A marine research institute measures wind at offshore sites. It wants its own small fleet of uncrewed, self-righting wing-sail catamarans with a solar roof, each carrying a wind lidar. The institute builds and maintains the boats with its own technicians and bought-in workshop services.

A boat is launched from a ramp, sails to its site, and works there alone in salt water, sun and breaking seas. Nobody is near when a squall knocks it over, so it must come upright again by itself, from either side and more than once. In a calm it must still be able to leave a harbour. Anyone beside it in a workboat must be able to stop every drive by hand from the stern. Batteries, rudders and fins must come out without breaking a bonded joint. The navigation light and wind sensor must stand clear above the sail.

| Need | Target or limit |
|---|---|
| Boats a year | 12 |
| Length | at most 5.5 m |
| Width on its trailer | at most 2.55 m, the road limit |
| Draught | at most 0.9 m |
| Mass ready to sail, with lidar | at most 350 kg |
| Lidar | 25 kg, 440 x 340 x 235 mm, 24 V, 45 W; four M8 threads underneath at 370 x 190 mm |
| Lidar's view | straight up, through a window of 104 mm |
| Other instruments beside it | 10 kg |
| Wind to survive | 30 m/s from any side, sail upright |
| Capsize | rights itself unaided, repeatedly |
| Running without sun | 24 h, all instruments on |
| Calm water | 1 m/s for 3 h |
| Time at sea unattended | 60 days |

**Design reasoning**

**What a squall does to the boat**

A wing of 3.1 m² broadside in 30 m/s takes ½ × 1.2 × 30² × 3.1 × 1.1 = 1.8 kN, acting about 2.6 m above the centre of the fins and hulls. That heels the boat with 4.7 kN m. With hulls 2.1 m apart, 280 kg resists with only 280 × 9.81 × 1.05 = 2.9 kN m. A wing held broadside therefore capsizes the boat from about 24 m/s. So the wing must let go in a gust, and the boat must also recover when that fails.

**Choices that shape the boat**

| Question | Taken | Set aside | What decides |
|---|---|---|---|
| Righting | buoyant wing swings 90° to either side | ballast on the centreline | inverted, a catamaran is stable and centreline ballast has no lever |
| Trimming | motor behind a slipping clutch | tail vane with counterweight | a tail boom would also have to pass the roof when the wing lies down |
| Joining the hulls | four cranked roof frames | straight beams at deck height plus a separate roof | beams there sit 0.28 m above the water; the end frames clear it by 0.55 m at mid-span |
| Hulls | formed shells on an inner crate | hand-laid laminate | 24 hulls a year would each need a lay-up and cure; the formed hull is heavier |

**A roof with a gap for the wing**

Six solar panels run up the 25° roof. Two more in front lie lengthwise, which leaves a gap 880 mm wide at the ridge. Turned tail-forward, the wing is 1.19 m long at its foot and swings down through this gap, 9 mm clear of the aft panels. Lying down, its solar strips pass only 7 mm over the front panels, and buoyancy bends the mast toward them: work out bend and tolerances before release. A straight flap would hit the satellite antenna, so beyond 50° a switch lets the motor run only while the flap leans away.

**Will the swing turn her over?**

The wing's foam, 4.58 kg at 32 kg/m³, is 143 L. Skins of 6.1 m² at 1.5 mm, eight solar strips of 1 L and the mast's wall displace 9 + 8 + 3 = 20 L more. Together they lift 1.64 kN at about 1.54 m from the pivot, so the drive needs at most 2.5 kN m. Less some 45 kg of wing, 1.2 kN remains. About the far hull that gives 1.2 × (1.54 + 1.05) = 3.1 kN m, against 2.4 kN m from the other 235 kg. A boat of 320 kg takes 275 × 9.81 × 1.05 = 2.8 kN m, which leaves a tenth; at the permitted 350 kg the margin is gone. If the first boat weighs over 320 kg, the wing needs more foam, as thickness above its lowest metre, where it clears the roof and adds no sail area. Neither that foam nor the heavier aft purlins are in the model that follows; the purlins hold up its release.

**Each axis: need against drive**

| Axis | Needs | Gets |
|---|---|---|
| Righting | at most 2.5 kN m | 520 N m × 100/18 × 0.9 = 2.6 kN m |
| Wing | 80 N m broadside at 11.5 m/s | 20 × 76/17 × 0.9 = 80 N m; slips at 105 |
| Flap | 152 N m broadside at 23 m/s | 30 × 96/17 × 0.9 = 152 N m; slips near 200 |
| Rudder | 400 N × 27 mm = 11 N m, stalled at 3 m/s | 11 × 64/17 × 0.9 = 37 N m |
| Propeller | to be tested | 450 W pod |

The wing clutch opens without power, and the wing then weathervanes. For righting, a 12 mm bolt locks it: 540 N m at 80 mm is 6.8 kN, or 60 MPa in shear.

With the mast upright in 30 m/s, the righting reducer sees 1.8 × 1.64 × 18/100 = 531 N m. That is just over its rating and under its 700 N m peak. A spring brake must hold it; the maker has yet to confirm brake and reducer for this load.

**From masthead to hull**

The mast is an 80 x 5 tube. Above the foot plate it bends at 2.75 kN m / 20.8 cm³ = 132 MPa, against a yield of 240. A cable hole higher up adds a local peak. Two bearings 394 mm apart carry the mast in a cradle, and the cradle swings on two 40 mm hollow trunnions. Wind from astern puts 10 kN on each trunnion bush, about 9 MPa.

Each frame foot clamps metal to metal on sleeves through the deck, so the plastic deck isn't squeezed. Four M8 hold it and two 10 mm dowels take the shear.

**Pieces, and what their processes ask**

| Family | Material | Process and its demand |
|---|---|---|
| Hull shells, decks, wing skins | ASA | sheet formed; split so that each half leaves its tool |
| Bulkheads, stringers, wing ribs | ASA | laser cut; tabs locate the hull crate |
| Rafters, purlins, rails | 6061-T6 | sawn and welded; bolt holes of purlins and rails drilled afterwards |
| Yokes, feet | 6061-T6 | laser cut; the yokes' upper edges stop 4 mm inside the rafters for the weld |
| Cradle block, bosses, guards of the wing's and flap's gears | 6061-T6 | milled, turned; seats bored after welding |
| Shelves, lidar tray | 5052-H32 | laser cut; tray bent |
| Fins, rudder blades | 6063-T6 | one extrusion each, sawn |
| Gears in the open | 316, but the righting pinion duplex 1.4462; rudder quadrants 6061-T6 | hobbed; pinions hard chromed |
| Guards of propeller and righting pinion, foil tips | PETG | printed |

Motors, clutch, bearings, seals, batteries, panels and electronics are bought, but for the drive and power boards.

**Power and cables**

Lidar, satellite link, computer, masthead, contactor and wing clutch draw 45 + 10 + 6 + 4 + 3 + 14 = 82 W. A day takes 2.0 kWh, and two packs hold 2 × 25.6 × 60 = 3.1 kWh. The rest is left for the steering motors and the other instruments. The roof's 880 W replaces a day's use in 2.3 hours at full output.

The stern button opens a contactor that feeds every motor and the wing's lock bolt. A buffer then runs the free wing's flap straight. The wing's cables twist inside the aft trunnion and pass a slip ring at the mast heel, since the wing turns all the way round.

**Building and opening her**

1. Weld, drill, bore and paint the roof frame.
2. Build each hull crate, then bond on shells and decks.
3. Fit rudder and fin from below, and the battery through its hatch.
4. Bolt the hulls under the frame, align them, then ream for the dowels.
5. Add cradle, righting drive, electronics, lidar, thruster and panels.
6. Lower in the finished wing, and secure it with one locknut at the heel.

Service runs backwards. The front roof panel comes off before a battery can lift out.

**Verdict on the brief**

| Target | Verdict |
|---|---|
| 12 a year | processes suit it; hours not costed |
| Length, width | met: 4.88 m; 2.41 m over the water probe, with the wing lifted out for the road |
| Draught | met on estimate: 0.72 m |
| Mass | to be tested: estimate 280 kg, but it may well reach 320. Weigh the first boat |
| Lidar and 10 kg | load met: 35 kg at 3 g is 1.0 kN on the tray's four M8. The tray has 99 mm free at each end of the lidar, but no holes yet for other instruments; drill them once these are chosen |
| View upward | missed with wind from astern, when the flap stands over the window; otherwise clear straight up. While measuring, she must be steered off that heading; whether she then holds her site is to be tested, and the institute hasn't yet agreed to it |
| 30 m/s | not assured: mast 132 MPa, righting pinion 254 MPa against a yield of 450, but its flanks and its sector's are overloaded, the reducer is 2% over rating, and the rafters' welds are still to be worked out. Held broadside she capsizes from 24 m/s, so the wing's release is to be tested too |
| Self-righting | not assured: the sum has a tenth in hand at 320 kg and none at 350. To be tested, first of all |
| 24 h without sun | to be tested: lidar and electronics take 2.0 of 3.1 kWh; steering and the other instruments share about 45 W |
| Calm | energy met: 1.7 kWh for 3 h, with the pod drawing 19 A; speed to be tested |
| 60 days | missed until the aft purlins can bear a heavy breaking sea, then to be tested |
| Stop at stern | met for every motor and for the wing's lock bolt, though the flap first runs straight for up to 7 s. That run could draw a hand into the gears, and so could the free wing's wheel when the wind turns it, so a guard fills the nips beside each pinion, 2 mm off the teeth. The edges of flap and sector stay open, and the flap's pinion sweeps close over the cradle whenever the wind turns the free wing: keep hands away until the flap stands, and out from under the wing as long as it can turn. This hazard stays open until the cradle has a skirt, or the wing a lock worked by hand |
| Exchange of parts | met: two M6 free a battery, one M8 a rudder, two M8 a fin, and no bond holds them; the battery's 270 x 150 mm passes a hatch of 341 x 187 mm |
| Light and sensor | met: light starts 180 mm above the wing |

**Where I expect trouble**

- Mass eats the righting margin directly.
- Stainless gears survive the sea but are soft. At rated torque the righting pinion's root sees 11.6 kN / (30 × 5 × 0.31) = 250 MPa, and in 30 m/s, with 11.8 kN, 254 MPa. Annealed 316 yields at about 205, so this pinion is of duplex steel 1.4462, with a yield of 450. But the flanks see 190 × 2.5 × √(11800 / (30 × 90) × 1.18) = 1.1 GPa, more than the sector's soft 316 or the pinion's duplex bears: both need a much harder stainless steel, since a wider face lowers this stress only by its square root. The sector's teeth are broader at the root and see 11.8 kN / (30 × 5 × 0.45) = 175 MPa, which 316 bears.
- The wing's gears suit trimming strokes, not endless running; their wear over 60 days must be worked out.
- The motor bridge on the drive boards may overheat under long load in a warm hull: calculate its heat at 1.6 A before the boards are ordered.
- The aft purlins are sized for about 2.9 kPa on the roof, less than a heavy breaking sea. They need a heavier tube, once that load is worked out; the weight counts against righting.
- Rails beside the lidar window clip beams tilted more than about 2° at its edge. Ask the lidar's maker for their tilt; if it is more, the rails must move apart.

design.py (build123d, millimetres) builds the pieces and their assembly, and ends with product, the parts list, where each made piece names the folder of its shop programs. Its other words: bodies: what moves as one, the first standing still; joins: how the copies of a body hold; joints: a tree, each at 0 in the pose drawn; after: joints that move first; stops: copies that meet at the end of a range; couples: gears, screws, belts and cables; cables: drawn only; order: each copy with the way it comes from, and how far; show: about six seconds of the product at work; yearly: how many are made in a year; spec: the ratings, loads, sizes and flows of such a product; drives: what moves each axis; tools: tool points with their payload; balances: it walks, flies, swims or balances; tolerances: datums, sizes and fits that matter, by piece. Part 1 of 6:

FILE: design.py
"""An uncrewed, self-righting wing-sail catamaran with a solar roof.

X runs forward from the transom, Y to port, Z up from the fin tips. It floats at about Z 720 amidships.
"""
import math
from collections import namedtuple
from functools import cache

from build123d import *


Drilled = namedtuple("Drilled", "at along d depth kind")  # kind: drill, sunk, tap, fine tap, blind tap, ream, blind ream
PITCH = {3: 0.5, 4: 0.7, 5: 0.8, 6: 1, 8: 1.25, 10: 1.5, 12: 1.75}
UP, DOWN, FORE, AFT, PORT, STARBOARD = (0, 0, 1), (0, 0, -1), (1, 0, 0), (-1, 0, 0), (0, 1, 0), (0, -1, 0)
SIDES = (-1, 1)
BASE = (Align.CENTER, Align.CENTER, Align.MIN)


def holes(kind, d, depth, along, spots):
    return [Drilled(tuple(at), along, d, depth, kind) for at in spots]


def plate_holes(kind, d, thick, spots):
    return holes(kind, d, thick, DOWN, [(x, y, thick) for x, y in spots])


def corners(x, y, centre=(0, 0)):
    return [(centre[0] + i * x, centre[1] + j * y) for i in SIDES for j in SIDES]


def polar(r, angle):
    return (r * math.cos(math.radians(angle)), r * math.sin(math.radians(angle)))


def bolt_circle(d, count, start=45, centre=(0, 0)):
    return [(centre[0] + x, centre[1] + y) for x, y in (polar(d / 2, start + 360 * k / count) for k in range(count))]


LENGTH, HULL_Y, DECK, DECK_SEAM, HULL_SKIN = 4880, 1050, 1000, 980, 3
BOND = 0.09  # bond line beside each formed face
HALF_BEAM = [(0, 105), (1000, 138), (2200, 150), (3300, 129), (4200, 75), (LENGTH, 20)]  # offsets: x, half width
KEEL_LINE = [(0, 750), (1000, 584), (2200, 532), (3300, 566), (4200, 607), (LENGTH, 640)]  # offsets: x, z
KNUCKLE_X, KNUCKLE_BLEND, FOREDECK_FALL = 4480, 40, 28
GUNWALE_R, STEM_R, DEADRISE, BILGE_SHARE = 28, 20, 6, 0.8
STATIONS = [-60, 100, 350, 650, 1000, 1400, 1800, 2200, 2600, 3000, 3350, 3650, 3900, 4090, 4220, 4310, 4370, 4410, 4440,
            4460, 4480, 4500, 4520, 4550, 4595, 4655, 4720, 4775, 4820, LENGTH - STEM_R]
TOOL_SKIRT = 10  # a room runs this far past its shell's parting
FRAME_X = [65, 2110, 2600, 3305]  # stern, drive, mast and front frame
BULKHEAD_X, BULKHEAD_T = [FRAME_X[0], 900, *FRAME_X[1:], 4100], 6  # the first is an open frame
TAPE_T, TAPE_END, KEEL_TAPE_HALF, SHEER_TAPE_Z = 1, 4400, 25, (960, 994)  # glass straps that lap the keel's and the deck's seams inside
ON_TAPE = HULL_SKIN + TAPE_T + 2 * BOND
DECK_STRAP, DECK_STRAP_Y = (80, 62, 3), 88  # laps the seam between the two decks
HATCHES = {"Hatch": ((320, 186), [630, 1410]), "Battery hatch": ((376, 222), [2355]),
           "Service hatch": ((230, 156), [275, 1935])}  # size, places; the last lie over the rudder's and the fin's screws
HATCH_RIM, HATCH_R = 15, 20
DECK_GLAND_X, DECK_GLAND_Y, HULL_LEAD_Y, HULL_LEAD_Z, STERN_LEAD_Y = 1720, 85, 83, 940, 20
LEAK_SENSOR = (40, 24, 14)
PROBE, PROBE_X, PROBE_Z = (30, 60, 10), 2150, 685  # its lead runs down the port topside
GLAND_HOLE = 20.5  # M20
FOOT, FOOT_TONGUE, FOOT_BOLTS, FOOT_HOLE, FOOT_WASHER = (108, 112, 8), (66, 92), (42, 40), 11, (8.4, 20, 1.6)  # the tongue runs inboard under the rafter's heel: width, reach. Each bolt floats 1.5 either way
DECK_SLEEVE, FOOT_DOWEL, GASKET_T = (8.4, 18, 5), (10, 22), 3  # each foot is bolted metal to metal on sleeves through deck and gasket, and dowelled
SLEEVE_HOLE, INSERT_TOP = DECK_SLEEVE[1] + 2 * BOND, DECK - HULL_SKIN - BOND
FOOT_Z = INSERT_TOP + DECK_SLEEVE[2]
INSERT, CHAINPLATE = (104, 110, 10), (110, 100, 4)  # welded to a tee, whose leg is lap bonded to a bulkhead
LOOP_X, LOOP_D, LOOP_R, LOOP_RISE, LOOP_SUNK = 4680, 10, 72, 52, 42
LOOP_BAR_HALF, LOOP_BAR_T, LOOP_BAR_DEEP = 88, 3, 38  # deep under the foredeck, so that the legs are held twice
BATTERY, BATTERY_FOOT, BATTERY_Z = (270, 150, 232), (200, 90), 724
SHELF_T, STRAP_T, STRAP_W, STRAP_FOOT, STRAP_R, STRAP_HOLE = 4, 2, 40, 29, 3, 7
STRAP_BOLT = BATTERY[0] / 2 + 22
BATTERY_X = HATCHES["Battery hatch"][1][0]  # the pack lifts out through this hatch once the front panel is off
BATTERY_SHELF = (BATTERY_X - 190, BATTERY_X + 190)

# Foils and rudders
FOIL_WALL, FOIL_TAIL, FOIL_BORE, TIP_H = 2.5, 2.4, 20.2, 14
Foil = namedtuple("Foil", "chord thick nose bores cells")  # nose: ahead of the first bore; cells: from, to along x
FIN = Foil(280, 32, 60, (0, -80), ((13, 52), (-67, -13), (-135, -93), (-185, -138)))
BLADE = Foil(180, 28, 45, (0,), ((13, 38), (-58, -13), (-108, -61)))
STOCK_D, FIN_X, FIN_TOP, FIN_SHELF, FIN_SHELF_Z, FIN_PIN_Z, POST_D = 20, 2015, 524, (1870, 2090), 760, 374, 31.75
FIN_SADDLE, RUDDER_SADDLE = (160, 64, 562), (68, 56, 724)  # length, width, height of the top
END_WASHER, ANODE, ANODE_AT = (8.5, 32, 6), (50, 10, 4), (-12, 200)  # washer: bore, outside, thickness; anode: d, height, grip
ANODE_SEAT, ANODE_SUNK = (110, 54), 0.2  # a flat on each flank, milled that far under the foil's nominal thickness and left bare: the zinc is clamped on metal
POST_TOP, PIN_SHORT = FIN_SHELF_Z + SHELF_T + 8, 3  # the pins end short, so that their screws draw the fin up against the posts
FIN_POST = ([(POST_D, POST_TOP - FIN_TOP)], [(20.35, POST_TOP - FIN_TOP)], 0.6)
FIN_RING, FIN_RING_GROOVE = (20, 2.5), (24, 5, 8)  # O-ring round each pin; groove in the post: d, from, to
RUDDER_X, RUDDER_RANGE, BLADE_Z, BLADE_TOP, STOCK_Z = 230, 35, 290, 690, 510
RUDDER_SHELF, RUDDER_SHELF_Z, RUDDER_BOARD_X = (150, 600), 880, 520
TUBE_Z, QUADRANT_Z, STOCK_FLATS = 692, 897, 13
STOCK_HEAD, STOCK_LEAD, STOCK_EDGE = 18, 15, 1  # the flats lie on a head that clears the seal's lip, and a cone of so many degrees leads the lip on
RUDDER_TUBE = ([(35.9, 176), (50, 12), (42, SHELF_T)], [(23, 22), (22, 139.5), (23, 22), (35, 8.5)], 0.4)  # turned pieces: outside and bore as (d, length) from z = 0, and the chamfer
MODULE, PINION_TEETH, QUADRANT_TEETH, FLAP_TEETH, WING_TEETH, GEAR_T, BACKLASH = 2.5, 17, 64, 96, 76, 10, 0.15
HOB_TIP = 0.3  # its radius, in modules: ISO 53 profile B
QUADRANT_HALF, FLAP_SECTOR_HALF = 8 * 360 / QUADRANT_TEETH, 15 * 360 / FLAP_TEETH
SERVO_D, SERVO_LONG, SERVO_PILOT, SERVO_PCD, SERVO_SHAFT, SERVO_SHOULDER = 52, 165, 32, 40, 12, 7
Servo = namedtuple("Servo", "long pilot pcd shoulder")
SERVO, FLAP_SERVO = Servo(SERVO_LONG, SERVO_PILOT, SERVO_PCD, SERVO_SHOULDER), Servo(200, 28, 42, 6)  # the flap's has an overload clutch before its output
PINION_LONG, PINION_KEYWAY, PINION_WASHER = 22, (4, 7.8), (4.3, 16, 1.5)  # keyway: width, and its floor from the axis; DIN 6885
PINION = ([(28, 9), (MODULE * (PINION_TEETH + 2), PINION_LONG - 9)], [(SERVO_SHAFT, PINION_LONG)], 0.4)
PINION_X = RUDDER_X + MODULE * (PINION_TEETH + QUADRANT_TEETH) / 2
READER, READER_HOLES, READER_GAP = (20, 30, 12), (12, 10), 0.5
RUDDER_RING, MAST_RING, CRADLE_RING = (20, 40, 10.5), (40, 48, 10), (70, 90, 8)  # encoder rings: bore, outside, height
DRIVE_BOARD, DRIVE_BOARD_HOLES, BOARD_T, BOARD_CORNER, SPACER_H = (80, 56), (35, 23), 1.6, 2, 5
DRIVE_PLUGS = {"bus": (33, 0), "motor": (-33, 0), "encoder": (-12, 22), "leak": (14, 22)}

# A ladder of stringers and struts spans each bay at one or two heights, tabbed into its bulkheads. It cuts the topsides into panels for 15 kPa,
Bay = namedtuple("Bay", "span tops rail struts")
HULL_BAYS = {"Stern": Bay(BULKHEAD_X[0:2], [RUDDER_SHELF_Z], 25, [RUDDER_SHELF[1]]), "Main": Bay(BULKHEAD_X[1:3], [FIN_SHELF_Z, RUDDER_SHELF_Z], 25, [1200, 1500, 1800]),
             "Battery": Bay(BULKHEAD_X[2:4], [BATTERY_Z - SHELF_T, 850], 38, []), "Fore": Bay(BULKHEAD_X[3:5], [FIN_SHELF_Z, RUDDER_SHELF_Z], 22, [2835, 3070]),
             "Bow": Bay(BULKHEAD_X[4:6], [FIN_SHELF_Z, RUDDER_SHELF_Z], 22, [3570, 3835])}
STRINGER_T, STRUT_W, STRINGER_END, STRINGER_TAB, TAB_Y = 6, 28, 14, 30, 40
DECK_BEAM_X, DECK_BEAM_DEEP, DECK_BEAM_LEG = dict(zip("ABCDEF", [440, 1200, 1660, *HULL_BAYS["Fore"].struts, 3700])), 30, 20

# Roof. u runs up the slope from the eave, n square to it from the panels' face
SLOPE, EAVE_Y, EAVE_Z = 25, 1040, 1052
PANEL, PANEL_T, PANEL_BORDER, PANEL_PITCH, RIB_X = (662, 990), 20, 18, 690, 52
RIB, RAFTER, PURLIN = (25, PANEL_T, 1.5), (50, 50, 3), (25, 40, 2)  # tubes: width, depth, wall
LONG_PURLIN, TIE = (30, 50, 2), (50, 50, 4)  # under the aft panels
STERN_RIB_SCREWS, SHORT_RIB_SCREWS, RIB_CAP = [220, 550, 860], [250, 610], (RIB[0], 110, 2)
RIB_SLEEVE = (5.3, 8, RIB[1])  # under each of these screws, so that it can't crush the tube
RAFTER_U, LOW_U, MID_U, HIGH_U, YOKE_U = 880, 150, 512, 800, 660
TOE_U = (FOOT_Z + FOOT[2] - EAVE_Z + PANEL_T * polar(1, SLOPE)[0]) / polar(1, SLOPE)[1]  # each rafter runs down onto its foot, and is mitred to stand on it
SOLE_LONG, RAFTER_DRAIN = RAFTER[1] / math.tan(math.radians(SLOPE)), (8, 75)  # drain: d, from the toe
WELD_LAND, YOKE_T, RIDGE_YOKE_T, DRIVE_YOKE_T, MAST_YOKE_T, RIDGE_Z = 4, 5, 4, 8, 10, 1395  # the mast yoke, next to the forward bush, takes most of the wing's pitching
RAIL_Y, FORE_RAIL_Y, RAIL_Z = 80, 66, RIDGE_Z - PURLIN[1]
RAIL_DRAIN = (8, 40)  # under both ends of the aft rails, whose access holes lie open to the sky: d, from the end
# The wing lies down across the two middle frames, so these are low, with a pedestal for each trunnion
SHORT_U, SHORT_RIB, PEDESTAL, SECTOR_SWEEP, SWEEP_FILLET = 760, 720, 82, 176, 26
MAST_APRON, TRAY_APRON = (110, 1095), (130, 1200)  # lower corners of the mast frame's two plates
DRIVE_RAFTER, DRIVE_POST_Y, DRIVE_POST_Z = (*RAFTER[:2], 6), 110, (1055, 1347)  # they take the righting pinion's thrust
DRIVE_APRON = [(75, 1005), (139, 1050), (139, 1130)]
CLIP_REACH, CLIP_BORE, AFT_CLIP_X, FORE_CLIP_X = 28, 14, [450, 950], [2200, 2500, 2780, 3120]
PANEL_X = [RIB_X + PANEL_PITCH * (k + 0.5) for k in range(3)]
FRONT_PANEL_X = RIB_X + 3 * PANEL_PITCH + (PANEL_PITCH - PANEL[0]) / 2 + PANEL[1] / 2
PANEL_BOLT, FRONT_PANEL_BOLT = 250, 375
PLANK_W, PLANK_WALL, PLANK_FLUTES, PLANK_BOLT, PLANK_LEG = 204, 2, 12, 30, 4.6
PLANK_X = FRONT_PANEL_X + PANEL[1] / 2 + 4 + PLANK_W / 2
HALF_RAFTER = RAFTER[0] / 2
BAYS = [(a + HALF_RAFTER, b - HALF_RAFTER) for a, b in zip(FRAME_X, FRAME_X[1:])]  # between the rafters
AFT_SPAN, FORE_SPAN = (BAYS[0][0] + RIDGE_YOKE_T, BAYS[0][1] - YOKE_T), (BAYS[2][0] + YOKE_T, BAYS[2][1] - RIDGE_YOKE_T)  # between the yokes
RIDGE_PLATE, RIDGE_PLATE_BOLT = (70, 260, YOKE_T), 90
MAST_SHELF, MAST_SHELF_X, GNSS_AHEAD, GNSS_Y = (128, 120, 3), 2626, 40, 41
DOME_D, DOME_H, DOME_AHEAD, WHIP_H = 270, 42, 12, 205
STOP_Z, BUTTON_HOLE, TRAY_BOLT = 1330, 22.3, (50, 1300)  # panel hole of IEC 60947 buttons

# Righting axis
MAST_X, PIVOT_Z, RIGHTING_RANGE = 2365, 1395, 90
BLOCK_X, BLOCK_W, BLOCK_H = (-145, 175), 136, 90
BLOCK_POCKETS, BLOCK_POCKET_W, BLOCK_POCKET_DEEP, BLOCK_POCKET_R = [(-108, -62), (62, 144)], 100, 80, 10
BLOCK_BORE, TOP_BEARING, HEEL_BEARING, SEAT_GRIP = 100, (90, 115, 13), (50, 80, 16), 0.03  # seats N7
PIVOT_BUSH, CABLE_BORE = (40, 44, 30, 52, 2), 25  # bushes: bore, outside, length, flange, flange thickness
STOCK_BUSH, HINGE_BUSH = (20, 23, 21.5, 30, 1.5), (8, 10, 5.5, 15, 1)
BOSS_D, BOSS_LONG, BOSS_PCD, END_PLAY, BOSS_RING = 70, 144, 55, 0.2, 43
PIVOT_SHIM = (40.1, 50, 2)  # DIN 988, chosen to set the cradle's end play
BOSS = ([(BOSS_D, BOSS_LONG)], [(40, BOSS_LONG)], 0.6)
TRUNNION_FLANGE, TRUNNION_LONG = 8, BOSS_LONG + 30
TRUNNION = ([(BOSS_D, TRUNNION_FLANGE), (39.97, TRUNNION_LONG)], [(CABLE_BORE, TRUNNION_FLANGE + 10), (30, TRUNNION_LONG - 10)], 1.5)
LEG_D, LEG_WALL, LEG_SOCKET, HEEL_Z, HEEL_PCD = 110, 5, 10, 998, 119
HEEL_HOUSING = ([(130, 24), (116, 40), (99.8, 10)], [(104, 22), (HEEL_BEARING[1] - SEAT_GRIP, 27), (72, 10), (88, 15)], 0.6)
CIRCLIP_GROOVE = (83.5, 30.35, 33)  # d, from, to: DIN 472 80 x 2.5
HEEL_SPACER, HEEL_NUT_H = ([(59, 5)], [(50.1, 5)], 0.4), 11  # it keeps the locknut under the circlip's lugs
HEEL_CAP, LEAD_SLOT = ([(130, 14)], [(0, 7), (46, 7)], 0.4), (-31, 36, 10, 5)  # slot: x, length, width, depth
SUMP, DRAIN_AT, DRAIN_STUB = (33, 26, 16), (0, 37), 6  # leads from the cap's recess to a one-way drain: y, length, width
O_RING, COVER_RING, O_RING_GROOVE = (106, 2), (122, 2), (2.65, 1.6)
LEG_Z = HEEL_Z + sum(long for _, long in HEEL_HOUSING[0][:2])
COVER_X, COVER_W, COVER_T, COVER_BORE = (2150 - MAST_X, BLOCK_X[1]), 142, 4, 100
GUARD_T, GUARD_OUTLINE = 2, [(-138, 42), (-138, 10), (-98, -115), (155, -115), (155, 42)]
# A sealed gear motor turns a spur pinion in the cradle's sector; its spring brake holds the mast up
RIGHTING_MODULE, SECTOR_TEETH, DRIVER_TEETH, RIGHTING_BACKLASH, PRESSURE_ANGLE = 5, 100, 18, 0.3, 20
RIM_W, RIM_INNER, RIM_LUG_R, RIM_HALF, RIM_BOLT_R, WEB_R, WEB_T = 30, 229, 10, 27 * 360 / SECTOR_TEETH, 230, 240, 10
WEB_X, DRIVER_Z = MAST_X + BLOCK_X[0] - WEB_T, PIVOT_Z - RIGHTING_MODULE * (SECTOR_TEETH + DRIVER_TEETH) / 2
DRIVER_W, DRIVER_WASHER, SPLINE = 34, (10.5, 48, 4), (8, 36, 40, 7)  # ISO 14 light: count, minor, major, width
DRIVER = ([(RIGHTING_MODULE * (DRIVER_TEETH + 2), DRIVER_W)], [(SPLINE[1], DRIVER_W)], 0.6)
DRIVER_REACH = WEB_X - (RIM_W + DRIVER_W) / 2 - BAYS[1][0]  # from the motor's flange
REDUCER_NOSE, REDUCER_FLANGE, REDUCER_PCD, REDUCER_LONG = (118, 40), (164, 14), 146, 250  # d and length of each
HOOD_R, HOOD_WALL, HOOD_Z, HOOD_SIDE, HOOD_FRONT = 59.5, 3, (17, 90), 43, 55  # the pinion's guard: from and to ahead of the yoke; heights over the axis
HOOD_LUG, HOOD_BOLT = (80, 16, 19), 72  # lug: reach, width, grip
# Two switches lose the web at its upper edges, at the ends of the swing. The third loses it at a window, before a straight flap would reach the satellite antenna:
# from there on the motor's controller is enabled only while the flap's drive reports the flap leaning away from the roof
FREE_SWING, GATE_R, WEB_WINDOW = 50, 170, (32, 21, 15)  # window, along the switch's track: width, half angle, corner radius
SWITCH_SPOTS = [(s * (BLOCK_H / 2 - 2), PIVOT_Z - 193) for s in SIDES] + [(0, PIVOT_Z - GATE_R)]
SWITCH_BARREL, SWITCH_TAIL, SWITCH_GAP = 100, 7, 2  # the gap is set by two lock nuts; 3.2 is assured on aluminium

WING_POSE, FLAP_POSE, FLAP_RANGE = 30, -18, 45
WING_FOOT, WING_HEAD, CAP_TOP, WING_SKIN, END_PLATE_T = 1492, 4545, 4594, 1.5, 6
MAIN_HALF, MAIN_CREST, MAIN_NOSE, MAIN_TAIL, MAIN_TAIL_R = 54, 100, (148, 84), -220, 12  # nose: at the foot, at the head
FLANK_R = ((MAIN_CREST - MAIN_TAIL) ** 2 + MAIN_HALF ** 2 - MAIN_TAIL_R ** 2) / (2 * (MAIN_HALF - MAIN_TAIL_R))
HINGE_X, HINGE_Z, HINGE_GAP = -265, [2533, 3532], 0.8
HEAD_GAP, FOOT_SHOULDER, HEAD_SHOULDER = 4, 8, 16  # the foot's pin alone sets the flap's height; the other hinges float 4 either way
FLAP_STOP, FLAP_STOP_X = (12, 22), -180  # a dowel on each side of the sector meets the main foot plate here
MAIN_FOOT = WING_FOOT + END_PLATE_T + HINGE_GAP  # its plate lies over the flap's
FLAP_NOSE, FLAP_SHOULDER, FLAP_TAIL = 25, 88, (674, 410)  # aft of the hinge
FLAP_WEDGE, FLAP_EDGE_HALF, FLAP_EDGE_R = 0.057, 7, 150
STRIP, STRIP_T, STRIP_Z, STRIP_ROWS, MAIN_STRIP_X, FLAP_STRIP_X = (272, 1400), 2.5, [2265, 3803], 9, -46, -226
STRIP_MARGIN = (STRIP[0] + 36, STRIP[1] + 24, 1)  # the bare edge of the laminate round its cells
LEAD_BAND = (STRIP_MARGIN[0], 76, 1.5)  # the junction box's bonding flange runs right across, between the strips
LEAD_COVER, LEAD_Z, MAIN_LEAD_X, DRIVE_LEAD_Z, LEAD_HOLE = (60, 110, 8), sum(STRIP_Z) / 2, -62, 1725, 14
MAST_D, MAST_WALL, MAST_Z, MAST_TOP = 80, 5, 1066, 3530  # above its top the foam-backed skins carry alone
MAST_HEEL = ([(40, 12), (50, 34), (60, 13), (MAST_D, 6), (MAST_D - 2 * MAST_WALL - 0.15, 70)], [(28, 85), (52, 50)], 1)
MAST_HEEL_Z, HEEL_THREAD = MAST_Z - 65, (50, 1.5, 12, 27)  # thread: d, pitch, from, to
HEEL_KEYWAY = (4, 15.8)  # through the bore: it clocks the wing's socket and the slip ring's plug alike. Width, and its floor from the axis
COLLAR_Z, COLLAR_FLANGE_T, COLLAR_HEAD, COLLAR_BOLTS = 1415, 6, 35.3, corners(43, 24)
MAST_COLLAR = ([(90, 25.5), (96, 13), (119.95, 4), (150, COLLAR_FLANGE_T), (120, COLLAR_HEAD)], [(80.15, MAIN_FOOT - COLLAR_Z)], 0.6)
# With no tail and no counterweight the wing can't trim itself: a motor in the cradle turns it through a clutch. The clutch slips in a gust and lets go
# when the power is off
CLUTCH_D, CLUTCH_NOSE, CLUTCH_LONG, CLUTCH_PCD, CLUTCH_PLATE_T = 82, 82, 140, 68, 5
WING_WHEEL_T, WING_WHEEL_PCD, WING_WHEEL_TOP = 12, 136, MAIN_FOOT - COLLAR_HEAD - COLLAR_FLANGE_T
WING_WHEEL = ([(MODULE * (WING_TEETH + 2), WING_WHEEL_T)], [(120, WING_WHEEL_T)], 0.4)
WING_PINION_X, POCKET_ROOF = MODULE * (PINION_TEETH + WING_TEETH) / 2, BLOCK_H - BLOCK_POCKET_DEEP
LOCK_R, LOCK_ANGLE, LOCK_PIN, LOCK_STROKE, LOCK_NOSE, LOCK_LONG = 80, 15, 12, 12, (20, 13), 90
LOCK_AT = polar(LOCK_R, 180 + LOCK_ANGLE)
SPAR, RIB_T, FLAP_RIB_SHORT = (20, 20, 2), 6, 70
MAIN_RIB_Z, FLAP_RIB_Z = [1755, 2150, 2580, 2980, 3490, 4000, 4500], [1530, 2480, 3020, 3580, 4500]
SPAR_Z = (1510, 4535)
FORK_X, FORK_H, FORK_GAP, FORK_BACK, FORK_R = (-10, 32), 60, 30, 14, 6  # about the pin
LUG_R, LUG_X, KNUCKLE_T = 11, -24, 20
HINGE_INSERT_H, HINGE_INSERT_GAP = 30, 0.5  # just aft of the spar, it hangs the foot plate's tail and the flap from both skins
SPACER_D, SPACER_LONG, SPACER_HOLE = 14.4, 44, 14.5  # tube from a fork or lug to the far wall of its spar, bonded watertight to skins, spar and knuckle
HINGE_SPACER = ([(SPACER_D, SPACER_LONG)], [(8.5, SPACER_LONG)], 0.3)
SPAR_REACH = SPACER_LONG + SPAR[2] - SPAR[0] / 2
FLAP_PINION_X = HINGE_X + MODULE * (PINION_TEETH + FLAP_TEETH) / 2
MOTOR_PLATE_X, MOTOR_PLATE_T, MOTOR_GASKET_T, MOTOR_GASKET_FITTED = (-172, -88), 5, 1, 0.8
MOTOR_RING, MOTOR_RING_SEAT = (SERVO_D, 2.5), (56, 3)  # O-ring round the motor, in a counterbore of the foot plate: d, depth.
MOTOR_PLATE_BOLTS = [(x, s * y) for x, y in ((-162, 11), (-100, 28)) for s in SIDES]
WING_GEAR_GUARD, FLAP_GEAR_GUARD, NIP_GAP = ((61, 126, 15), 122.5), ((56, 72, 13), -118), 2  # size, and x of the middle; each is held by two or four of the screws of the plate it lies on
WING_LEAK_X, MAIN_GLAND_X, FLAP_GLAND_X, TWIN_LEAD, TWIN_Y = -69, -110, -270, 3, 1.9
LINER_R, LINER_FLARE, LINER_LEG, LINER_WALL, LINER_TOP, LINER_NOTCH = 27.5, 2.5, 100, 2, 1742, (10, 1)  # keeps the foam out of the motor's bay
CONDUIT, MAST_PLUG_T, WING_SOCKET_Z, WING_SOCKET_H = (16, 1.2, WING_HEAD - MAST_TOP + 12), 6, 1053, 30
POST, POST_FOOT, POST_PCD = (25, 2, 335), ([(60, 5), (33, 25)], [(25.1, 30)], 0.6), 47
LIGHT_Z, LIGHT_D, LIGHT_H, SENSOR_Z, SENSOR_D, SENSOR_H = 4805, 52, 50, 4905, 68, 125

# Thruster, lidar and electronics
STRUT_X, POD_Z, POD_D, POD_PAD, POD_TAIL = 680, 440, 70, 45, -110
STRUT_HEAD, STRUT_FOOT, STRUT_HEAD_BOLT, POD_BOLTS = (220, 2 * RAIL_Y + PURLIN[0], 10), (196, 76, 6), 85, (35, 27)
STRUT_BORE_X = BLADE.chord / 2 - BLADE.nose
DUCT_R, DUCT_WALL, DUCT_LONG, DUCT_HUB_T, DUCT_PCD, PROPELLER_R = 92, 5, 75, 8, 52, 86
LIDAR, TRAY_Z, TRAY_T, TRAY_W, TRAY_R, TRAY_TOP, DAMPER, DAMPER_AT = (440, 340, 235), 1076, 4, 240, 6, 1335, (30, 25), (185, 95)
TRAY_FLANGE, TRAY_FLANGE_HALF = 36, 260
BOX_X, BOX, BOX_WALL, LID_H, BOX_BOSS_H, BOX_BOLT = 1450, (500, 360, 105), 2, 24, 16, 200
HEAT_PAD = (80, 50, 3)  # from the chassis to the box's floor, under each charger and motor controller
LID_BOLTS = [(x, s * 170) for x in (-240, 0, 240) for s in SIDES]
CHASSIS, CHASSIS_BOLTS = (450, 310, 4), corners(215, 20, (0, -125))[::2] + corners(215, 20, (0, 125))[1::2]
GLAND_Z = 78
BOX_GLANDS = ([((BOX[0] / 2, y, GLAND_Z), AFT) for y in (-110, -40, 40, 110)] + [((-BOX[0] / 2, y, GLAND_Z), FORE) for y in (-40, 40)]
              + [((x, s * BOX[1] / 2, GLAND_Z), (0, -s, 0)) for s in SIDES for x in (-100, 150)] + [((BOX[0] / 2, 0, GLAND_Z), AFT)])
PLUGGED, SOCKET_D, PLUG_TAIL = (1, 3, 4, 6, 7, 8, 9, 10), 25, 62  # where the boat comes apart, a socket stands in place of the gland
BOX_VENT, ISOLATOR = [((-BOX[0] / 2, y, 70), FORE) for y in (115, -115)]
ISOLATOR_D, ISOLATOR_POLES = 40, ["port battery", "starboard battery", "port roof", "starboard roof", "wing"]
Device = namedtuple("Device", "size spots")  # each has a lug at both ends of y
CHARGER = Device((92, 88, 40), [(x, 92) for x in (-120, 0, 120)])
CONTROLLER = Device((90, 60, 30), [(-165, -12), (-65, -12)])
CONTACTOR = Device((44, 56, 50), [(20, -12)])
COMPUTER = Device((120, 140, 35), [(130, -55)])
BUFFER = Device((44, 84, 40), [(-196, 92)])
LUG_T, LUG_REACH = 4, 7
WING_BOARD = Pos(196, 92) * Rot(0, 0, 90)
POWER_BOARD, POWER_BOARD_AT, POWER_BOARD_SCREWS = (200, 86), (-65, -106), corners(95, 38) + [(x, s * 12) for x in (-62.5, 2, 66.5) for s in SIDES]
POWER_ROWS = {-1: ["starboard battery", "port battery", "contactor", "thruster", "righting", "starboard rudder", "port rudder", "wing drive"],
              1: ["stop button", "coil", "charger 1", "charger 2", "charger 3", "instruments", "computer", "masthead"]}
POWER_PLUGS = {name: (21.5 * (k - 3.5), s * 35) for s, row in POWER_ROWS.items() for k, name in enumerate(row)}
POWER_FUSES = {name: (x + (-4 if name == "contactor" else 2), math.copysign(19, y)) for name, (x, y) in POWER_PLUGS.items() if name != "coil"}

# Holes, each in its piece's coordinates
DECK_BOLTS = [spot for x in FRAME_X for spot in corners(*FOOT_BOLTS, (x, 0))]
DOWEL_SPOTS = [(s * FOOT_BOLTS[0], 0) for s in SIDES]  # reamed through foot and insert together, once the hull is lined up
DECK_DOWELS = [(x + ahead, y) for x in FRAME_X for ahead, y in DOWEL_SPOTS]
FOOT_HOLES = plate_holes("drill", FOOT_HOLE, FOOT[2], corners(*FOOT_BOLTS)) + plate_holes("ream", FOOT_DOWEL[0], FOOT[2], DOWEL_SPOTS)
INSERT_HOLES = plate_holes("tap", 8, INSERT[2], corners(*FOOT_BOLTS)) + plate_holes("ream", FOOT_DOWEL[0], INSERT[2], DOWEL_SPOTS)
BULKHEAD_GLANDS = plate_holes("fine tap", 12, BULKHEAD_T, [(s * STERN_LEAD_Y, HULL_LEAD_Z) for s in SIDES])
BULKHEAD_FITTINGS = {x: {"Hull vent": -HULL_LEAD_Y} | ({"Gland M20": HULL_LEAD_Y} if x == BULKHEAD_X[2] else {}) for x in BULKHEAD_X[1:-1]}  # every bay breathes
FOREDECK = Pos(LOOP_X, 0, DECK - (LOOP_X - KNUCKLE_X) * math.tan(math.radians(FOREDECK_FALL))) * Rot(0, FOREDECK_FALL, 0)
LOOP_BAR_AT = FOREDECK * Pos(0, 0, -LOOP_BAR_DEEP)
SHELL_HOLES = (holes("drill", 36, 50, UP, [(RUDDER_X, 0, TUBE_Z - 9)]) + holes("drill", 32, 30, UP, [(FIN_X + x, 0, FIN_TOP - 4) for x in FIN.bores])
               + holes("drill", LOOP_D + 0.2, 8, tuple(-Plane(FOREDECK).z_dir), [(FOREDECK * Pos(s * LOOP_R, 0, 1)).position for s in SIDES]))
RUDDER_READER = Pos(RUDDER_X, 0, 0) * Rot(0, 0, 180) * Pos(RUDDER_RING[1] / 2 + READER_GAP, 0, 0)
READER_SPOTS = [(READER_HOLES[0], s * READER_HOLES[1]) for s in SIDES]
RUDDER_SHELF_HOLES = (plate_holes("drill", 5.5, SHELF_T, bolt_circle(SERVO_PCD, 4, centre=(PINION_X, 0)))
                      + plate_holes("tap", 3, SHELF_T, [tuple((RUDDER_READER * Pos(*at)).position)[:2] for at in READER_SPOTS] + corners(*DRIVE_BOARD_HOLES, (RUDDER_BOARD_X, 0))))
CLINCH_HOLES = plate_holes("drill", 8.7, SHELF_T, [(BATTERY_X + s * STRAP_BOLT, 0) for s in SIDES])
BLADE_DOWELS, FIN_DOWELS = [STOCK_Z + 40, BLADE_TOP - 60], [FIN_PIN_Z + 40]  # each blade is reamed together with its stock
BLADE_HOLES = holes("ream", 6, 32, PORT, [(0, -16, z - BLADE_Z) for z in BLADE_DOWELS])
FIN_HOLES = holes("ream", 6, 34, PORT, [(x, -17, z - TIP_H) for x in FIN.bores for z in FIN_DOWELS])
ANODE_HOLE = holes("drill", 6.6, 34, PORT, [(ANODE_AT[0], -17, ANODE_AT[1] - TIP_H)])
BLADE_ANODE_HOLE = holes("drill", 6.6, 30, PORT, [(ANODE_AT[0], -15, 90)])  # in rudder blades and strut
STOCK_LONG, FIN_PIN_LONG = QUADRANT_Z + GEAR_T - 0.5 - STOCK_Z, POST_TOP - PIN_SHORT - FIN_PIN_Z
FIN_PIN = ([(STOCK_D, FIN_PIN_LONG)], [], 1)
STOCK_HOLES = holes("ream", 6, STOCK_D, PORT, [(0, -STOCK_D / 2, z - STOCK_Z) for z in BLADE_DOWELS]) + holes("blind tap", 8, 21, DOWN, [(0, 0, STOCK_LONG)])
FIN_PIN_HOLES = holes("ream", 6, STOCK_D, PORT, [(0, -STOCK_D / 2, z - FIN_PIN_Z) for z in FIN_DOWELS]) + holes("blind tap", 8, 21, DOWN, [(0, 0, FIN_PIN_LONG)])
PANEL_BOLT_X = [x + s * PANEL_BOLT for x in PANEL_X for s in SIDES]
Tube = namedtuple("Tube", "span bolts section access side", defaults=(PURLIN, 15, -1))  # from and to along x; bolts clamp one wall, through an access hole in the other
TUBE_HOLE = 8  # drilled after welding, from a template of what is bolted on; each flanged M6 floats 1 either way
LOW_PURLIN, HIGH_PURLIN = Tube(BAYS[0], PANEL_BOLT_X, LONG_PURLIN), Tube(AFT_SPAN, PANEL_BOLT_X, LONG_PURLIN)
MID_PURLIN, TIE_PURLIN = [Tube(BAYS[1], [FRONT_PANEL_X - FRONT_PANEL_BOLT], section) for section in (PURLIN, TIE)]
FORE_PURLIN = Tube(BAYS[2], [FRONT_PANEL_X + FRONT_PANEL_BOLT, PLANK_X + PLANK_BOLT], access=16)
AFT_RAIL = Tube(AFT_SPAN, [x + s * reach for x, reach in ((STRUT_X, STRUT_HEAD_BOLT), (BOX_X, BOX_BOLT)) for s in SIDES], side=1)
RAIL_DRAIN_HOLES = holes("drill", RAIL_DRAIN[0], 2 * PURLIN[2], UP, [(s * ((AFT_SPAN[1] - AFT_SPAN[0]) / 2 - RAIL_DRAIN[1]), 0, -PURLIN[1] / 2) for s in SIDES])
FORE_RAIL = Tube(FORE_SPAN, [])
PLANK_HOLES = holes("drill", 6.6, PANEL_T, DOWN, [(PLANK_BOLT, s * (MID_U - LOW_U) / 2, PANEL_T) for s in SIDES])
TRAY_YOKE_HOLES, RIDGE_YOKE_HOLES = [plate_holes("drill", 9, thick, [(s * TRAY_BOLT[0], TRAY_BOLT[1]) for s in SIDES]) for thick in (YOKE_T, RIDGE_YOKE_T)]
STERN_RIB_HOLES, SHORT_RIB_HOLES = [holes("drill", RIB_SLEEVE[1] + 0.1, RIB[1], PORT, [(0, -RIB[1] / 2, u) for u in row]) for row in (STERN_RIB_SCREWS, SHORT_RIB_SCREWS)]
RAFTER_HOLES, DRIVE_RAFTER_HOLES = [holes("drill", 3.8, 8, PORT, [(s * x, -RAFTER[1] / 2, u - TOE_U) for u in row for s in SIDES])  # in two rows: it serves either side
                                    for x, row in ((RIB_X - FRAME_X[0], STERN_RIB_SCREWS), (RIB_X + 3 * PANEL_PITCH - FRAME_X[1], SHORT_RIB_SCREWS))]
DRAIN_HOLE = holes("drill", RAFTER_DRAIN[0], RAFTER[0], FORE, [(-HALF_RAFTER, 0, RAFTER_DRAIN[1])])
REDUCER_BOLTS = bolt_circle(REDUCER_PCD, 8, 22.5)
HOOD_HOLES = plate_holes("sunk", 4.5, HOOD_LUG[2], [(s * HOOD_BOLT, 0) for s in SIDES])
DRIVE_YOKE_HOLES = (plate_holes("drill", 9, DRIVE_YOKE_T, [(y, DRIVER_Z + z) for y, z in REDUCER_BOLTS]) + plate_holes("drill", 12.5, DRIVE_YOKE_T, SWITCH_SPOTS)
                    + plate_holes("tap", 4, DRIVE_YOKE_T, [(s * HOOD_BOLT, DRIVER_Z) for s in SIDES]))
BOSS_HOLES = holes("blind tap", 6, 14, UP, [(*at, 0) for at in bolt_circle(BOSS_PCD, 4)])
TRUNNION_HOLES = holes("drill", 6.6, TRUNNION_FLANGE, UP, [h.at for h in BOSS_HOLES])
WEB_BOLTS, WEB_DOWELS = corners(50, 27), [(-54, 0), (54, 0)]  # the dowels' holes are reamed through web and block together
RIM_BOLTS = [polar(RIM_BOLT_R, -90 + 23 * k) for k in range(-4, 5)]
RIM_HOLES = plate_holes("tap", 8, RIM_W, RIM_BOLTS)
WEB_HOLES = plate_holes("drill", 13.5, WEB_T, WEB_BOLTS) + plate_holes("ream", 12, WEB_T, WEB_DOWELS) + plate_holes("drill", 8.4, WEB_T, RIM_BOLTS)
COVER_BOLTS = [(x, s * 55) for x in (-110, 100, 145) for s in SIDES]
COVER_HOLES = plate_holes("sunk", 5.6, COVER_T, corners(48, 59))  # under the wing's wheel, close round the O-ring
GUARD_BOLTS = [(s * x, 18) for x in (86, 108, 130) for s in SIDES] + [(x, -28) for x in (-65, 125)]
CRADLE_READER_Y = CRADLE_RING[1] / 2 + READER_GAP
BLOCK_HOLES = (holes("blind tap", 12, 23, FORE, [(BLOCK_X[0], *at) for at in WEB_BOLTS]) + holes("blind ream", 12, 15, FORE, [(BLOCK_X[0], *at) for at in WEB_DOWELS])
               + holes("blind tap", 3, 10, AFT, [(BLOCK_X[1], CRADLE_READER_Y + y, z) for y, z in READER_SPOTS])
               + holes("blind tap", 5, 10, DOWN, [(*at[:2], BLOCK_H / 2) for at in COVER_BOLTS + [h.at for h in COVER_HOLES]])
               + [h for s in SIDES for h in holes("blind tap", 5, 11, (0, -s, 0), [(x, s * BLOCK_W / 2, z) for x, z in GUARD_BOLTS])])
WING_MOTOR_HOLES = holes("drill", 5.5, POCKET_ROOF, DOWN, [(*at, BLOCK_H / 2) for at in bolt_circle(SERVO_PCD, 4, centre=(WING_PINION_X, 0))])
LOCK_HOLE = holes("fine tap", LOCK_NOSE[0], POCKET_ROOF, DOWN, [(*LOCK_AT, BLOCK_H / 2)])
HEEL_GLAND_ANGLES, HEEL_GLAND_Z = (180, 205), 9  # for the slip ring's cable and the encoder's
HEEL_GLANDS = [Drilled((*polar(HEEL_HOUSING[0][0][0] / 2, a), HEEL_GLAND_Z), (*polar(-1, a), 0), 12, 15, "fine tap") for a in HEEL_GLAND_ANGLES]
HEEL_HOUSING_HOLES = holes("blind tap", 5, 13, UP, [(*at, 0) for at in bolt_circle(HEEL_PCD, 4)]) + HEEL_GLANDS
MAST_READER_X, SLIP_RING_BOLTS = MAST_RING[1] / 2 + READER_GAP, [(0, -17), (0, 17)]
HEEL_CAP_HOLES = (plate_holes("drill", 5.5, 14, bolt_circle(HEEL_PCD, 4)) + holes("blind tap", 3, 9, DOWN, [(MAST_READER_X + x, y, 14) for x, y in READER_SPOTS])
                  + holes("blind tap", 3, 4, DOWN, [(*at, 7) for at in SLIP_RING_BOLTS]))
HEEL_DRAIN_HOLE = holes("fine tap", 12, HEEL_CAP[1][0][1], UP, [(*DRAIN_AT, 0)])
CLUTCH_BOLTS = bolt_circle(CLUTCH_PCD, 4, 0)
CLUTCH_PLATE_HOLES = plate_holes("sunk", 5.6, CLUTCH_PLATE_T, bolt_circle(SERVO_PCD, 4)) + plate_holes("drill", 5.5, CLUTCH_PLATE_T, CLUTCH_BOLTS)
MAST_HOLES = holes("drill", LEAD_HOLE, MAST_WALL + 2, FORE, [(-MAST_D / 2, 0, z - MAST_Z) for z in (DRIVE_LEAD_Z, LEAD_Z)])
COLLAR_HOLES = (holes("blind tap", 6, 12, DOWN, [(*at, MAIN_FOOT - COLLAR_Z) for at in COLLAR_BOLTS])
                + holes("drill", 6.6, COLLAR_FLANGE_T, UP, [(*at, WING_WHEEL_TOP - COLLAR_Z) for at in bolt_circle(WING_WHEEL_PCD, 6)]))
WING_WHEEL_HOLES = plate_holes("tap", 6, WING_WHEEL_T, bolt_circle(WING_WHEEL_PCD, 6)) + plate_holes("drill", LOCK_PIN + 0.5, WING_WHEEL_T, [polar(LOCK_R, LOCK_ANGLE)])
FORK_HOLES = holes("drill", 8.2, FORK_H, STARBOARD, [(0, FORK_H / 2, KNUCKLE_T / 2)]) + holes("tap", 8, FORK_BACK, AFT, [(FORK_X[1], 0, KNUCKLE_T / 2)])
LUG_HOLES = plate_holes("ream", HINGE_BUSH[1], KNUCKLE_T, [(0, 0)]) + holes("tap", 8, -LUG_X - 2.5, FORE, [(LUG_X, 0, KNUCKLE_T / 2)])
SPAR_HOLES = [Drilled((-SPAR[0] / 2, 0, z - SPAR_Z[0]), FORE, d, depth, "drill") for d, depth in ((8.4, SPAR[0]), (SPACER_HOLE, 2 * SPAR[2])) for z in HINGE_Z]
HINGE_INSERT_BOLTS = [(MAIN_TAIL, 0)]
HINGE_INSERT_HOLES = plate_holes("drill", 5.5, HINGE_INSERT_H, HINGE_INSERT_BOLTS)
MAIN_FOOT_HOLES = (plate_holes("tap", 6, END_PLATE_T, MOTOR_PLATE_BOLTS) + plate_holes("drill", 6.6, END_PLATE_T, COLLAR_BOLTS) + plate_holes("ream", HINGE_BUSH[1], END_PLATE_T, [(HINGE_X, 0)])
                   + plate_holes("tap", 5, END_PLATE_T, HINGE_INSERT_BOLTS))
MOTOR_PLATE_HOLES = (holes("sunk", 6.7, MOTOR_PLATE_T, UP, [(*at, 0) for at in MOTOR_PLATE_BOLTS[:2]]) + holes("drill", 6.7, MOTOR_PLATE_T, UP, [(*at, 0) for at in MOTOR_PLATE_BOLTS[2:]])
                     + holes("sunk", 5.6, MOTOR_PLATE_T, UP, [(*at, 0) for at in bolt_circle(FLAP_SERVO.pcd, 4, centre=(FLAP_PINION_X, 0))]))
MAIN_CAP_BOLTS, FLAP_CAP_BOLTS, SECTOR_BOLTS = [(-190, 0), (-58, 0), (165, 0)], [(-55, 0), (-85, 0), (-310, 0)], [(-50, 0), (-72, -12), (-72, 12), (-94, 0)]
MAIN_HEAD_HOLES = (plate_holes("ream", HINGE_BUSH[1], END_PLATE_T, [(HINGE_X, 0)]) + plate_holes("tap", 4, END_PLATE_T, bolt_circle(POST_PCD, 4))
                   + plate_holes("fine tap", 12, END_PLATE_T, [(MAIN_GLAND_X, 0)]))
FLAP_HEAD_HOLES = plate_holes("tap", 6, END_PLATE_T, [(0, 0)]) + plate_holes("fine tap", 12, END_PLATE_T, [(FLAP_GLAND_X, 0)])
FLAP_FOOT_HOLES = plate_holes("tap", 6, END_PLATE_T, [*SECTOR_BOLTS, (0, 0)])
FLAP_SECTOR_HOLES = holes("sunk", 6.7, GEAR_T, UP, [(*at, 0) for at in SECTOR_BOLTS]) + plate_holes("drill", 6.1, GEAR_T, [(0, 0)])  # the pin's end centres it
MAIN_CAP_H, FLAP_CAP_H = CAP_TOP - WING_HEAD - BOND, CAP_TOP - HEAD_GAP - END_PLATE_T - WING_HEAD - BOND

MAIN_CAP_POCKETS = [(-120, 90, 40, 32), (0, 90, 80, 32), (100, 100, 80, 32), (-58, 80, 24, 22)]  # x, length, width, depth; the last is the way for the flap's leads
FLAP_CAP_POCKETS = [(-190, 180, 20, 30)]
MAIN_CAP_HOLES = holes("blind tap", 6, 16, DOWN, [(*at, MAIN_CAP_H) for at in MAIN_CAP_BOLTS]) + holes("drill", LEAD_HOLE, 18, DOWN, [(x, 0, MAIN_CAP_H) for x in (0, MAIN_GLAND_X)])
FLAP_CAP_HOLES = holes("blind tap", 6, 16, DOWN, [(*at, FLAP_CAP_H) for at in FLAP_CAP_BOLTS]) + holes("drill", LEAD_HOLE, 12, DOWN, [(FLAP_GLAND_X, 0, FLAP_CAP_H)])
POST_FOOT_HOLES = plate_holes("drill", 4.5, 5, bolt_circle(POST_PCD, 4))
POST_HOLES = holes("drill", 6, 4, FORE, [(-POST[0] / 2, 0, LIGHT_Z - CAP_TOP - END_PLATE_T)])
STRUT_HEAD_HOLES = plate_holes("tap", 6, STRUT_HEAD[2], corners(STRUT_HEAD_BOLT, RAIL_Y))
CHASSIS_HOLES = (plate_holes("tap", 4, CHASSIS[2], [(x, y + s * (unit.size[1] / 2 + LUG_REACH)) for unit in (CHARGER, CONTROLLER, CONTACTOR, COMPUTER, BUFFER) for x, y in unit.spots for s in SIDES])
                 + plate_holes("tap", 3, CHASSIS[2], [(POWER_BOARD_AT[0] + x, POWER_BOARD_AT[1] + y) for x, y in POWER_BOARD_SCREWS])
                 + plate_holes("tap", 3, CHASSIS[2], [tuple((WING_BOARD * Pos(*spot)).position)[:2] for spot in corners(*DRIVE_BOARD_HOLES)]))


# ---------------------------------------------------------------- features that many pieces share

def drill(pattern):
    """Cuts a list of holes in the piece being built. Threads stand at their major diameter."""
    for h in pattern:
        with Locations(Plane(h.at, z_dir=h.along)):
            Cylinder(h.d / 2, h.depth, align=BASE, mode=Mode.SUBTRACT)
            if h.kind == "blind tap":
                Cylinder((h.d - PITCH[h.d]) / 2, h.depth + 2 * PITCH[h.d], align=BASE, mode=Mode.SUBTRACT)
            if h.kind == "blind ream":
                Cylinder(h.d / 2 - 0.1, h.depth + 1, align=BASE, mode=Mode.SUBTRACT)
            if h.kind == "sunk":
                Cone(h.d, h.d / 2, h.d / 2, align=BASE, mode=Mode.SUBTRACT)


def stepped(steps, way, edge):
    """(r, z) along the outside (way 1) or the bore (way -1) of a turned piece, with its corners chamfered."""
    points, z = [], 0
    for k, (d, long) in enumerate(steps):
        sharp = [d > 0 and (not 0 <= j < len(steps) or way * (d - steps[j][0]) > 4 * edge) for j in (k - 1, k + 1)]
        points += [(d / 2 - way * edge, z), (d / 2, z + edge)] if sharp[0] else [(d / 2, z)]
        z += long
        points += [(d / 2, z - edge), (d / 2 - way * edge, z)] if sharp[1] else [(d / 2, z)]
    return points


def turn(shape):
    """Revolves a stepped outside and bore about Z."""
    outside, inside, edge = shape
    with BuildSketch(Plane.XZ) as half:
        Polygon(*stepped(outside, 1, edge), *stepped(inside or [(0, sum(long for _, long in outside))], -1, edge)[::-1], align=None)
    revolve(half.sketch, Axis.Z)


def key(wide, reach, z0, z1, mode=Mode.ADD):
    """A key or keyway from the axis toward +x."""
    with Locations((0, 0, z0)):
        Box(reach, wide, z1 - z0, align=(Align.MIN, Align.CENTER, Align.MIN), mode=mode)


def tube_section(width, depth, wall):
    with BuildSketch() as section:
        Rectangle(width, depth)
        Rectangle(width - 2 * wall, depth - 2 * wall, mode=Mode.SUBTRACT)
    return section.sketch


def round_tube(d, wall, long, pattern=()):
    with BuildPart() as tube:
        Cylinder(d / 2, long, align=BASE)
        Cylinder(d / 2 - wall, long, align=BASE, mode=Mode.SUBTRACT)
        drill(pattern)
    return tube.part


def flat_plate(size, cut_outs=(), pattern=(), corner=6):
    """A plate with round corners; cut_outs are (x, y, d)."""
    with BuildPart() as plate:
        with BuildSketch():
            RectangleRounded(size[0], size[1], corner)
            for x, y, d in cut_outs:
                with Locations((x, y)):
                    Circle(d / 2, mode=Mode.SUBTRACT)
        extrude(amount=size[2])
        drill(pattern)
    return plate.part


def toothed(module, teeth, backlash, gaps, first):
    """An involute wheel, or a fan of it, with so many tooth gaps from the angle first on."""
    pitch_r, alpha = module * teeth / 2, math.radians(PRESSURE_ANGLE)
    base, tip, root = pitch_r * math.cos(alpha), pitch_r + module, pitch_r - 1.25 * module
    involute = lambda a: math.tan(a) - a
    half_gap = lambda r: math.degrees((math.pi * module / 2 + backlash) / (2 * pitch_r) - involute(alpha) + involute(math.acos(min(base / r, 1))))
    nose = HOB_TIP * module
    sunk = pitch_r - root - nose
    aside = (math.pi * module / 2 + backlash) / 2 - sunk * math.tan(alpha) - nose / math.cos(alpha)

    def rounding(slant):  # radius and angle of the point that the hob's tip cuts at that slant
        roll = sunk / math.tan(slant)
        x, y = roll + nose * math.cos(slant), pitch_r - sunk - nose * math.sin(slant)
        return math.hypot(x, y), math.degrees(math.atan2(x, y) - (roll - aside) / pitch_r)

    fillet_points = [rounding(math.radians(slant)) for slant in (90, 60, 40, 28, PRESSURE_ANGLE)]
    (_, foot), (start, _) = fillet_points[0], fillet_points[-1]
    flank_points = fillet_points[-1:] + [(r, half_gap(r)) for r in (start + (tip - start) * f for f in (0.15, 0.4, 0.7, 1))]
    step, edges = 360 / teeth, []
    for a in (first + k * step for k in range(gaps)):
        edges += [Edge.make_spline([Vector(polar(r, a + s * half)) for r, half in points]) for s in SIDES for points in (fillet_points, flank_points)]
        edges += [Edge.make_three_point_arc(polar(root, a - foot), polar(root, a), polar(root, a + foot)),
                  Edge.make_three_point_arc(polar(tip, a + half_gap(tip)), polar(tip, a + step / 2), polar(tip, a + step - half_gap(tip)))]
    if gaps < teeth:
        edges += [Edge.make_line((0, 0), polar(tip, a - half_gap(tip))) for a in (first, first + gaps * step)]
    wheel = Face(Wire.combine(edges)[0])
    return wheel if wheel.normal_at().Z > 0 else -wheel


def fan(r, half, middle=0):
    with BuildSketch() as sector:
        with BuildLine():
            ThreePointArc(polar(r, middle - half), polar(r, middle), polar(r, middle + half))
            Polyline(polar(r, middle + half), (0, 0), polar(r, middle - half))
        make_face()
    return sector.sketch


# ---------------------------------------------------------------- hulls

def faired(offsets, x):
    """The fair curve through a table of offsets."""
    return sum(v * math.prod((x - b) / (a - b) for b, _ in offsets if b != a) for a, v in offsets)


def sheer(x):
    """Height and slope of the deck line."""
    past, fall = x - KNUCKLE_X, math.tan(math.radians(FOREDECK_FALL))
    share = min(max((past + KNUCKLE_BLEND) / (2 * KNUCKLE_BLEND), 0), 1)
    return DECK - fall * (past if share == 1 else share ** 2 * KNUCKLE_BLEND), fall * share


def hull_section(x, inset, side=0):
    """A station in (y, z): keel, deadrise, bilge, topside, gunwale, deck. With a side, that half, which runs on past the centre."""
    stem, thicker = STEM_R + 0.6 - inset, 0.007 * inset * max(x - LENGTH + STEM_R, 0)  # the wall keeps its thickness round the stem's head
    inset += 0.8 * (stem - math.sqrt(max(stem ** 2 - max(x - LENGTH + STEM_R, 0) ** 2, 0)))
    beam, (top, fall), rise = faired(HALF_BEAM, x), sheer(x), math.radians(DEADRISE)
    w, top, keel = beam - inset, top - inset * math.hypot(1, fall) - thicker, faired(KEEL_LINE, x) + inset
    r, bilge = (max(size - inset, 0.6 * size * w / beam) for size in (min(GUNWALE_R, 0.85 * beam), BILGE_SHARE * beam))
    centre = Vector(w - bilge, keel + (w - bilge) * math.tan(rise) + bilge / math.cos(rise))
    on_bilge = lambda a: centre + Vector(polar(bilge, a))
    on_gunwale = lambda a: Vector(w - r, top - r) + Vector(polar(r, a))
    past = TOOL_SKIRT * abs(side)
    low, high = Vector(-past, keel - past * math.tan(rise)), Vector(-past, top)
    edges = [Edge.make_line(low, on_bilge(DEADRISE - 90)), Edge.make_three_point_arc(on_bilge(DEADRISE - 90), on_bilge(-45), on_bilge(0)),
             Edge.make_line(on_bilge(0), on_gunwale(0)), Edge.make_three_point_arc(on_gunwale(0), on_gunwale(45), on_gunwale(90))]
    if side:
        return Wire([*edges, Edge.make_line(on_gunwale(90), high), Edge.make_line(high, low)])
    return Wire([*edges, Edge.make_line(on_gunwale(90), (r - w, top)), *(e.mirror(Plane.YZ) for e in edges[::-1])])


@cache
def hull_body(inset, side=0):
    stem = [STATIONS[-1] + (STEM_R - inset) * math.sin(math.radians(a)) for a in (0, 14, 28, 42, 56, 70, 90)]
    body, nose = (Solid.make_loft([Plane.YZ.offset(x) * hull_section(x, inset, side) for x in run]) for run in (STATIONS, stem))
    return body.fuse(nose, glue=True)


def keep(x, y, z):
    """Trims the piece being built to a box."""
    with Locations((x[0], y[0], z[0])):
        Box(x[1] - x[0], y[1] - y[0], z[1] - z[0], align=Align.MIN, mode=Mode.INTERSECT)


@cache
def make_hull_shell_left():
    with BuildPart() as shell:
        add(hull_body(0, 1))
        keep((BULKHEAD_T + BOND, LENGTH + 1), (BOND, 200), (0, DECK_SEAM - BOND))
        add(hull_body(HULL_SKIN, 1), mode=Mode.SUBTRACT)
        drill(SHELL_HOLES)
    return shell.part


@cache
def make_hull_shell_right():
    with BuildPart() as shell:
        add(mirror(make_hull_shell_left(), Plane.XZ, mode=Mode.PRIVATE))
    return shell.part


AFT_DECK, FORE_DECK = (BULKHEAD_T + BOND, FRAME_X[1] - BOND), (FRAME_X[1] + BOND, LENGTH)


def hatch_opening(size):
    return tuple(v - 2 * HATCH_RIM for v in size)


def deck_openings(span):
    """Hatches (kind, x, opening) and round holes (x, y, d) of one length of deck."""
    rounds = [(*at, SLEEVE_HOLE) for at in DECK_BOLTS] + [(*at, FOOT_HOLE) for at in DECK_DOWELS] + [(DECK_GLAND_X, s * DECK_GLAND_Y, GLAND_HOLE) for s in SIDES]
    return [(kind, x, hatch_opening(size)) for kind, (size, places) in HATCHES.items() for x in places if span[0] < x < span[1]], [h for h in rounds if span[0] < h[0] < span[1]]


def deck(span):
    hatches, rounds = deck_openings(span)
    with BuildPart() as tray:
        add(hull_body(0))
        keep(span, (-200, 200), (DECK_SEAM + BOND, DECK + 10))
        add(hull_body(HULL_SKIN), mode=Mode.SUBTRACT)
        with BuildSketch(Plane.XY.offset(DECK + HULL_SKIN)):
            for _, x, opening in hatches:
                with Locations((x, 0)):
                    RectangleRounded(*opening, HATCH_R)
            for x, y, d in rounds:
                with Locations((x, y)):
                    Circle(d / 2)
        extrude(amount=-3 * HULL_SKIN, mode=Mode.SUBTRACT)
    return tray.part


@cache
def make_aft_deck():
    return deck(AFT_DECK)


@cache
def make_fore_deck():
    return deck(FORE_DECK)


@cache
def make_transom():
    with BuildPart() as transom:
        extrude(Face(hull_section(BULKHEAD_T, 0)), BULKHEAD_T, dir=UP)
    return transom.part


KEEL_ZONE, SHEER_ZONE = ((-KEEL_TAPE_HALF, KEEL_TAPE_HALF), (0, 800)), ((30, 200), SHEER_TAPE_Z)  # (y, z) that the tapes cover


def seam_tape(zone, pattern=()):
    with BuildPart() as tape:
        add(hull_body(HULL_SKIN + BOND))
        keep((BULKHEAD_T + BOND, TAPE_END), *zone)
        add(hull_body(ON_TAPE - BOND), mode=Mode.SUBTRACT)
        drill(pattern)
    return tape.part


@cache
def make_keel_tape():
    return seam_tape(KEEL_ZONE, SHELL_HOLES[:3])


@cache
def make_sheer_tape_left():
    return seam_tape(SHEER_ZONE)


@cache
def make_sheer_tape_right():
    with BuildPart() as tape:
        add(mirror(make_sheer_tape_left(), Plane.XZ, mode=Mode.PRIVATE))
    return tape.part


def tape_zones():
    with BuildSketch() as zones:
        for (y0, y1), (z0, z1) in (KEEL_ZONE, SHEER_ZONE):
            with Locations({(s * (y0 + y1) / 2, (z0 + z1) / 2) for s in SIDES}):
                Rectangle(y1 - y0 + 2 * BOND, z1 - z0 + 2 * BOND)
    return zones.sketch


def wall_section(x):
    """The inside of the hull where a wall stands across it, notched for the tapes."""
    narrow = min(x - BULKHEAD_T / 2, x + BULKHEAD_T / 2, key=lambda at: faired(HALF_BEAM, at))
    return Face(hull_section(narrow, HULL_SKIN + BOND)) - (tape_zones() - Face(hull_section(narrow, ON_TAPE)))
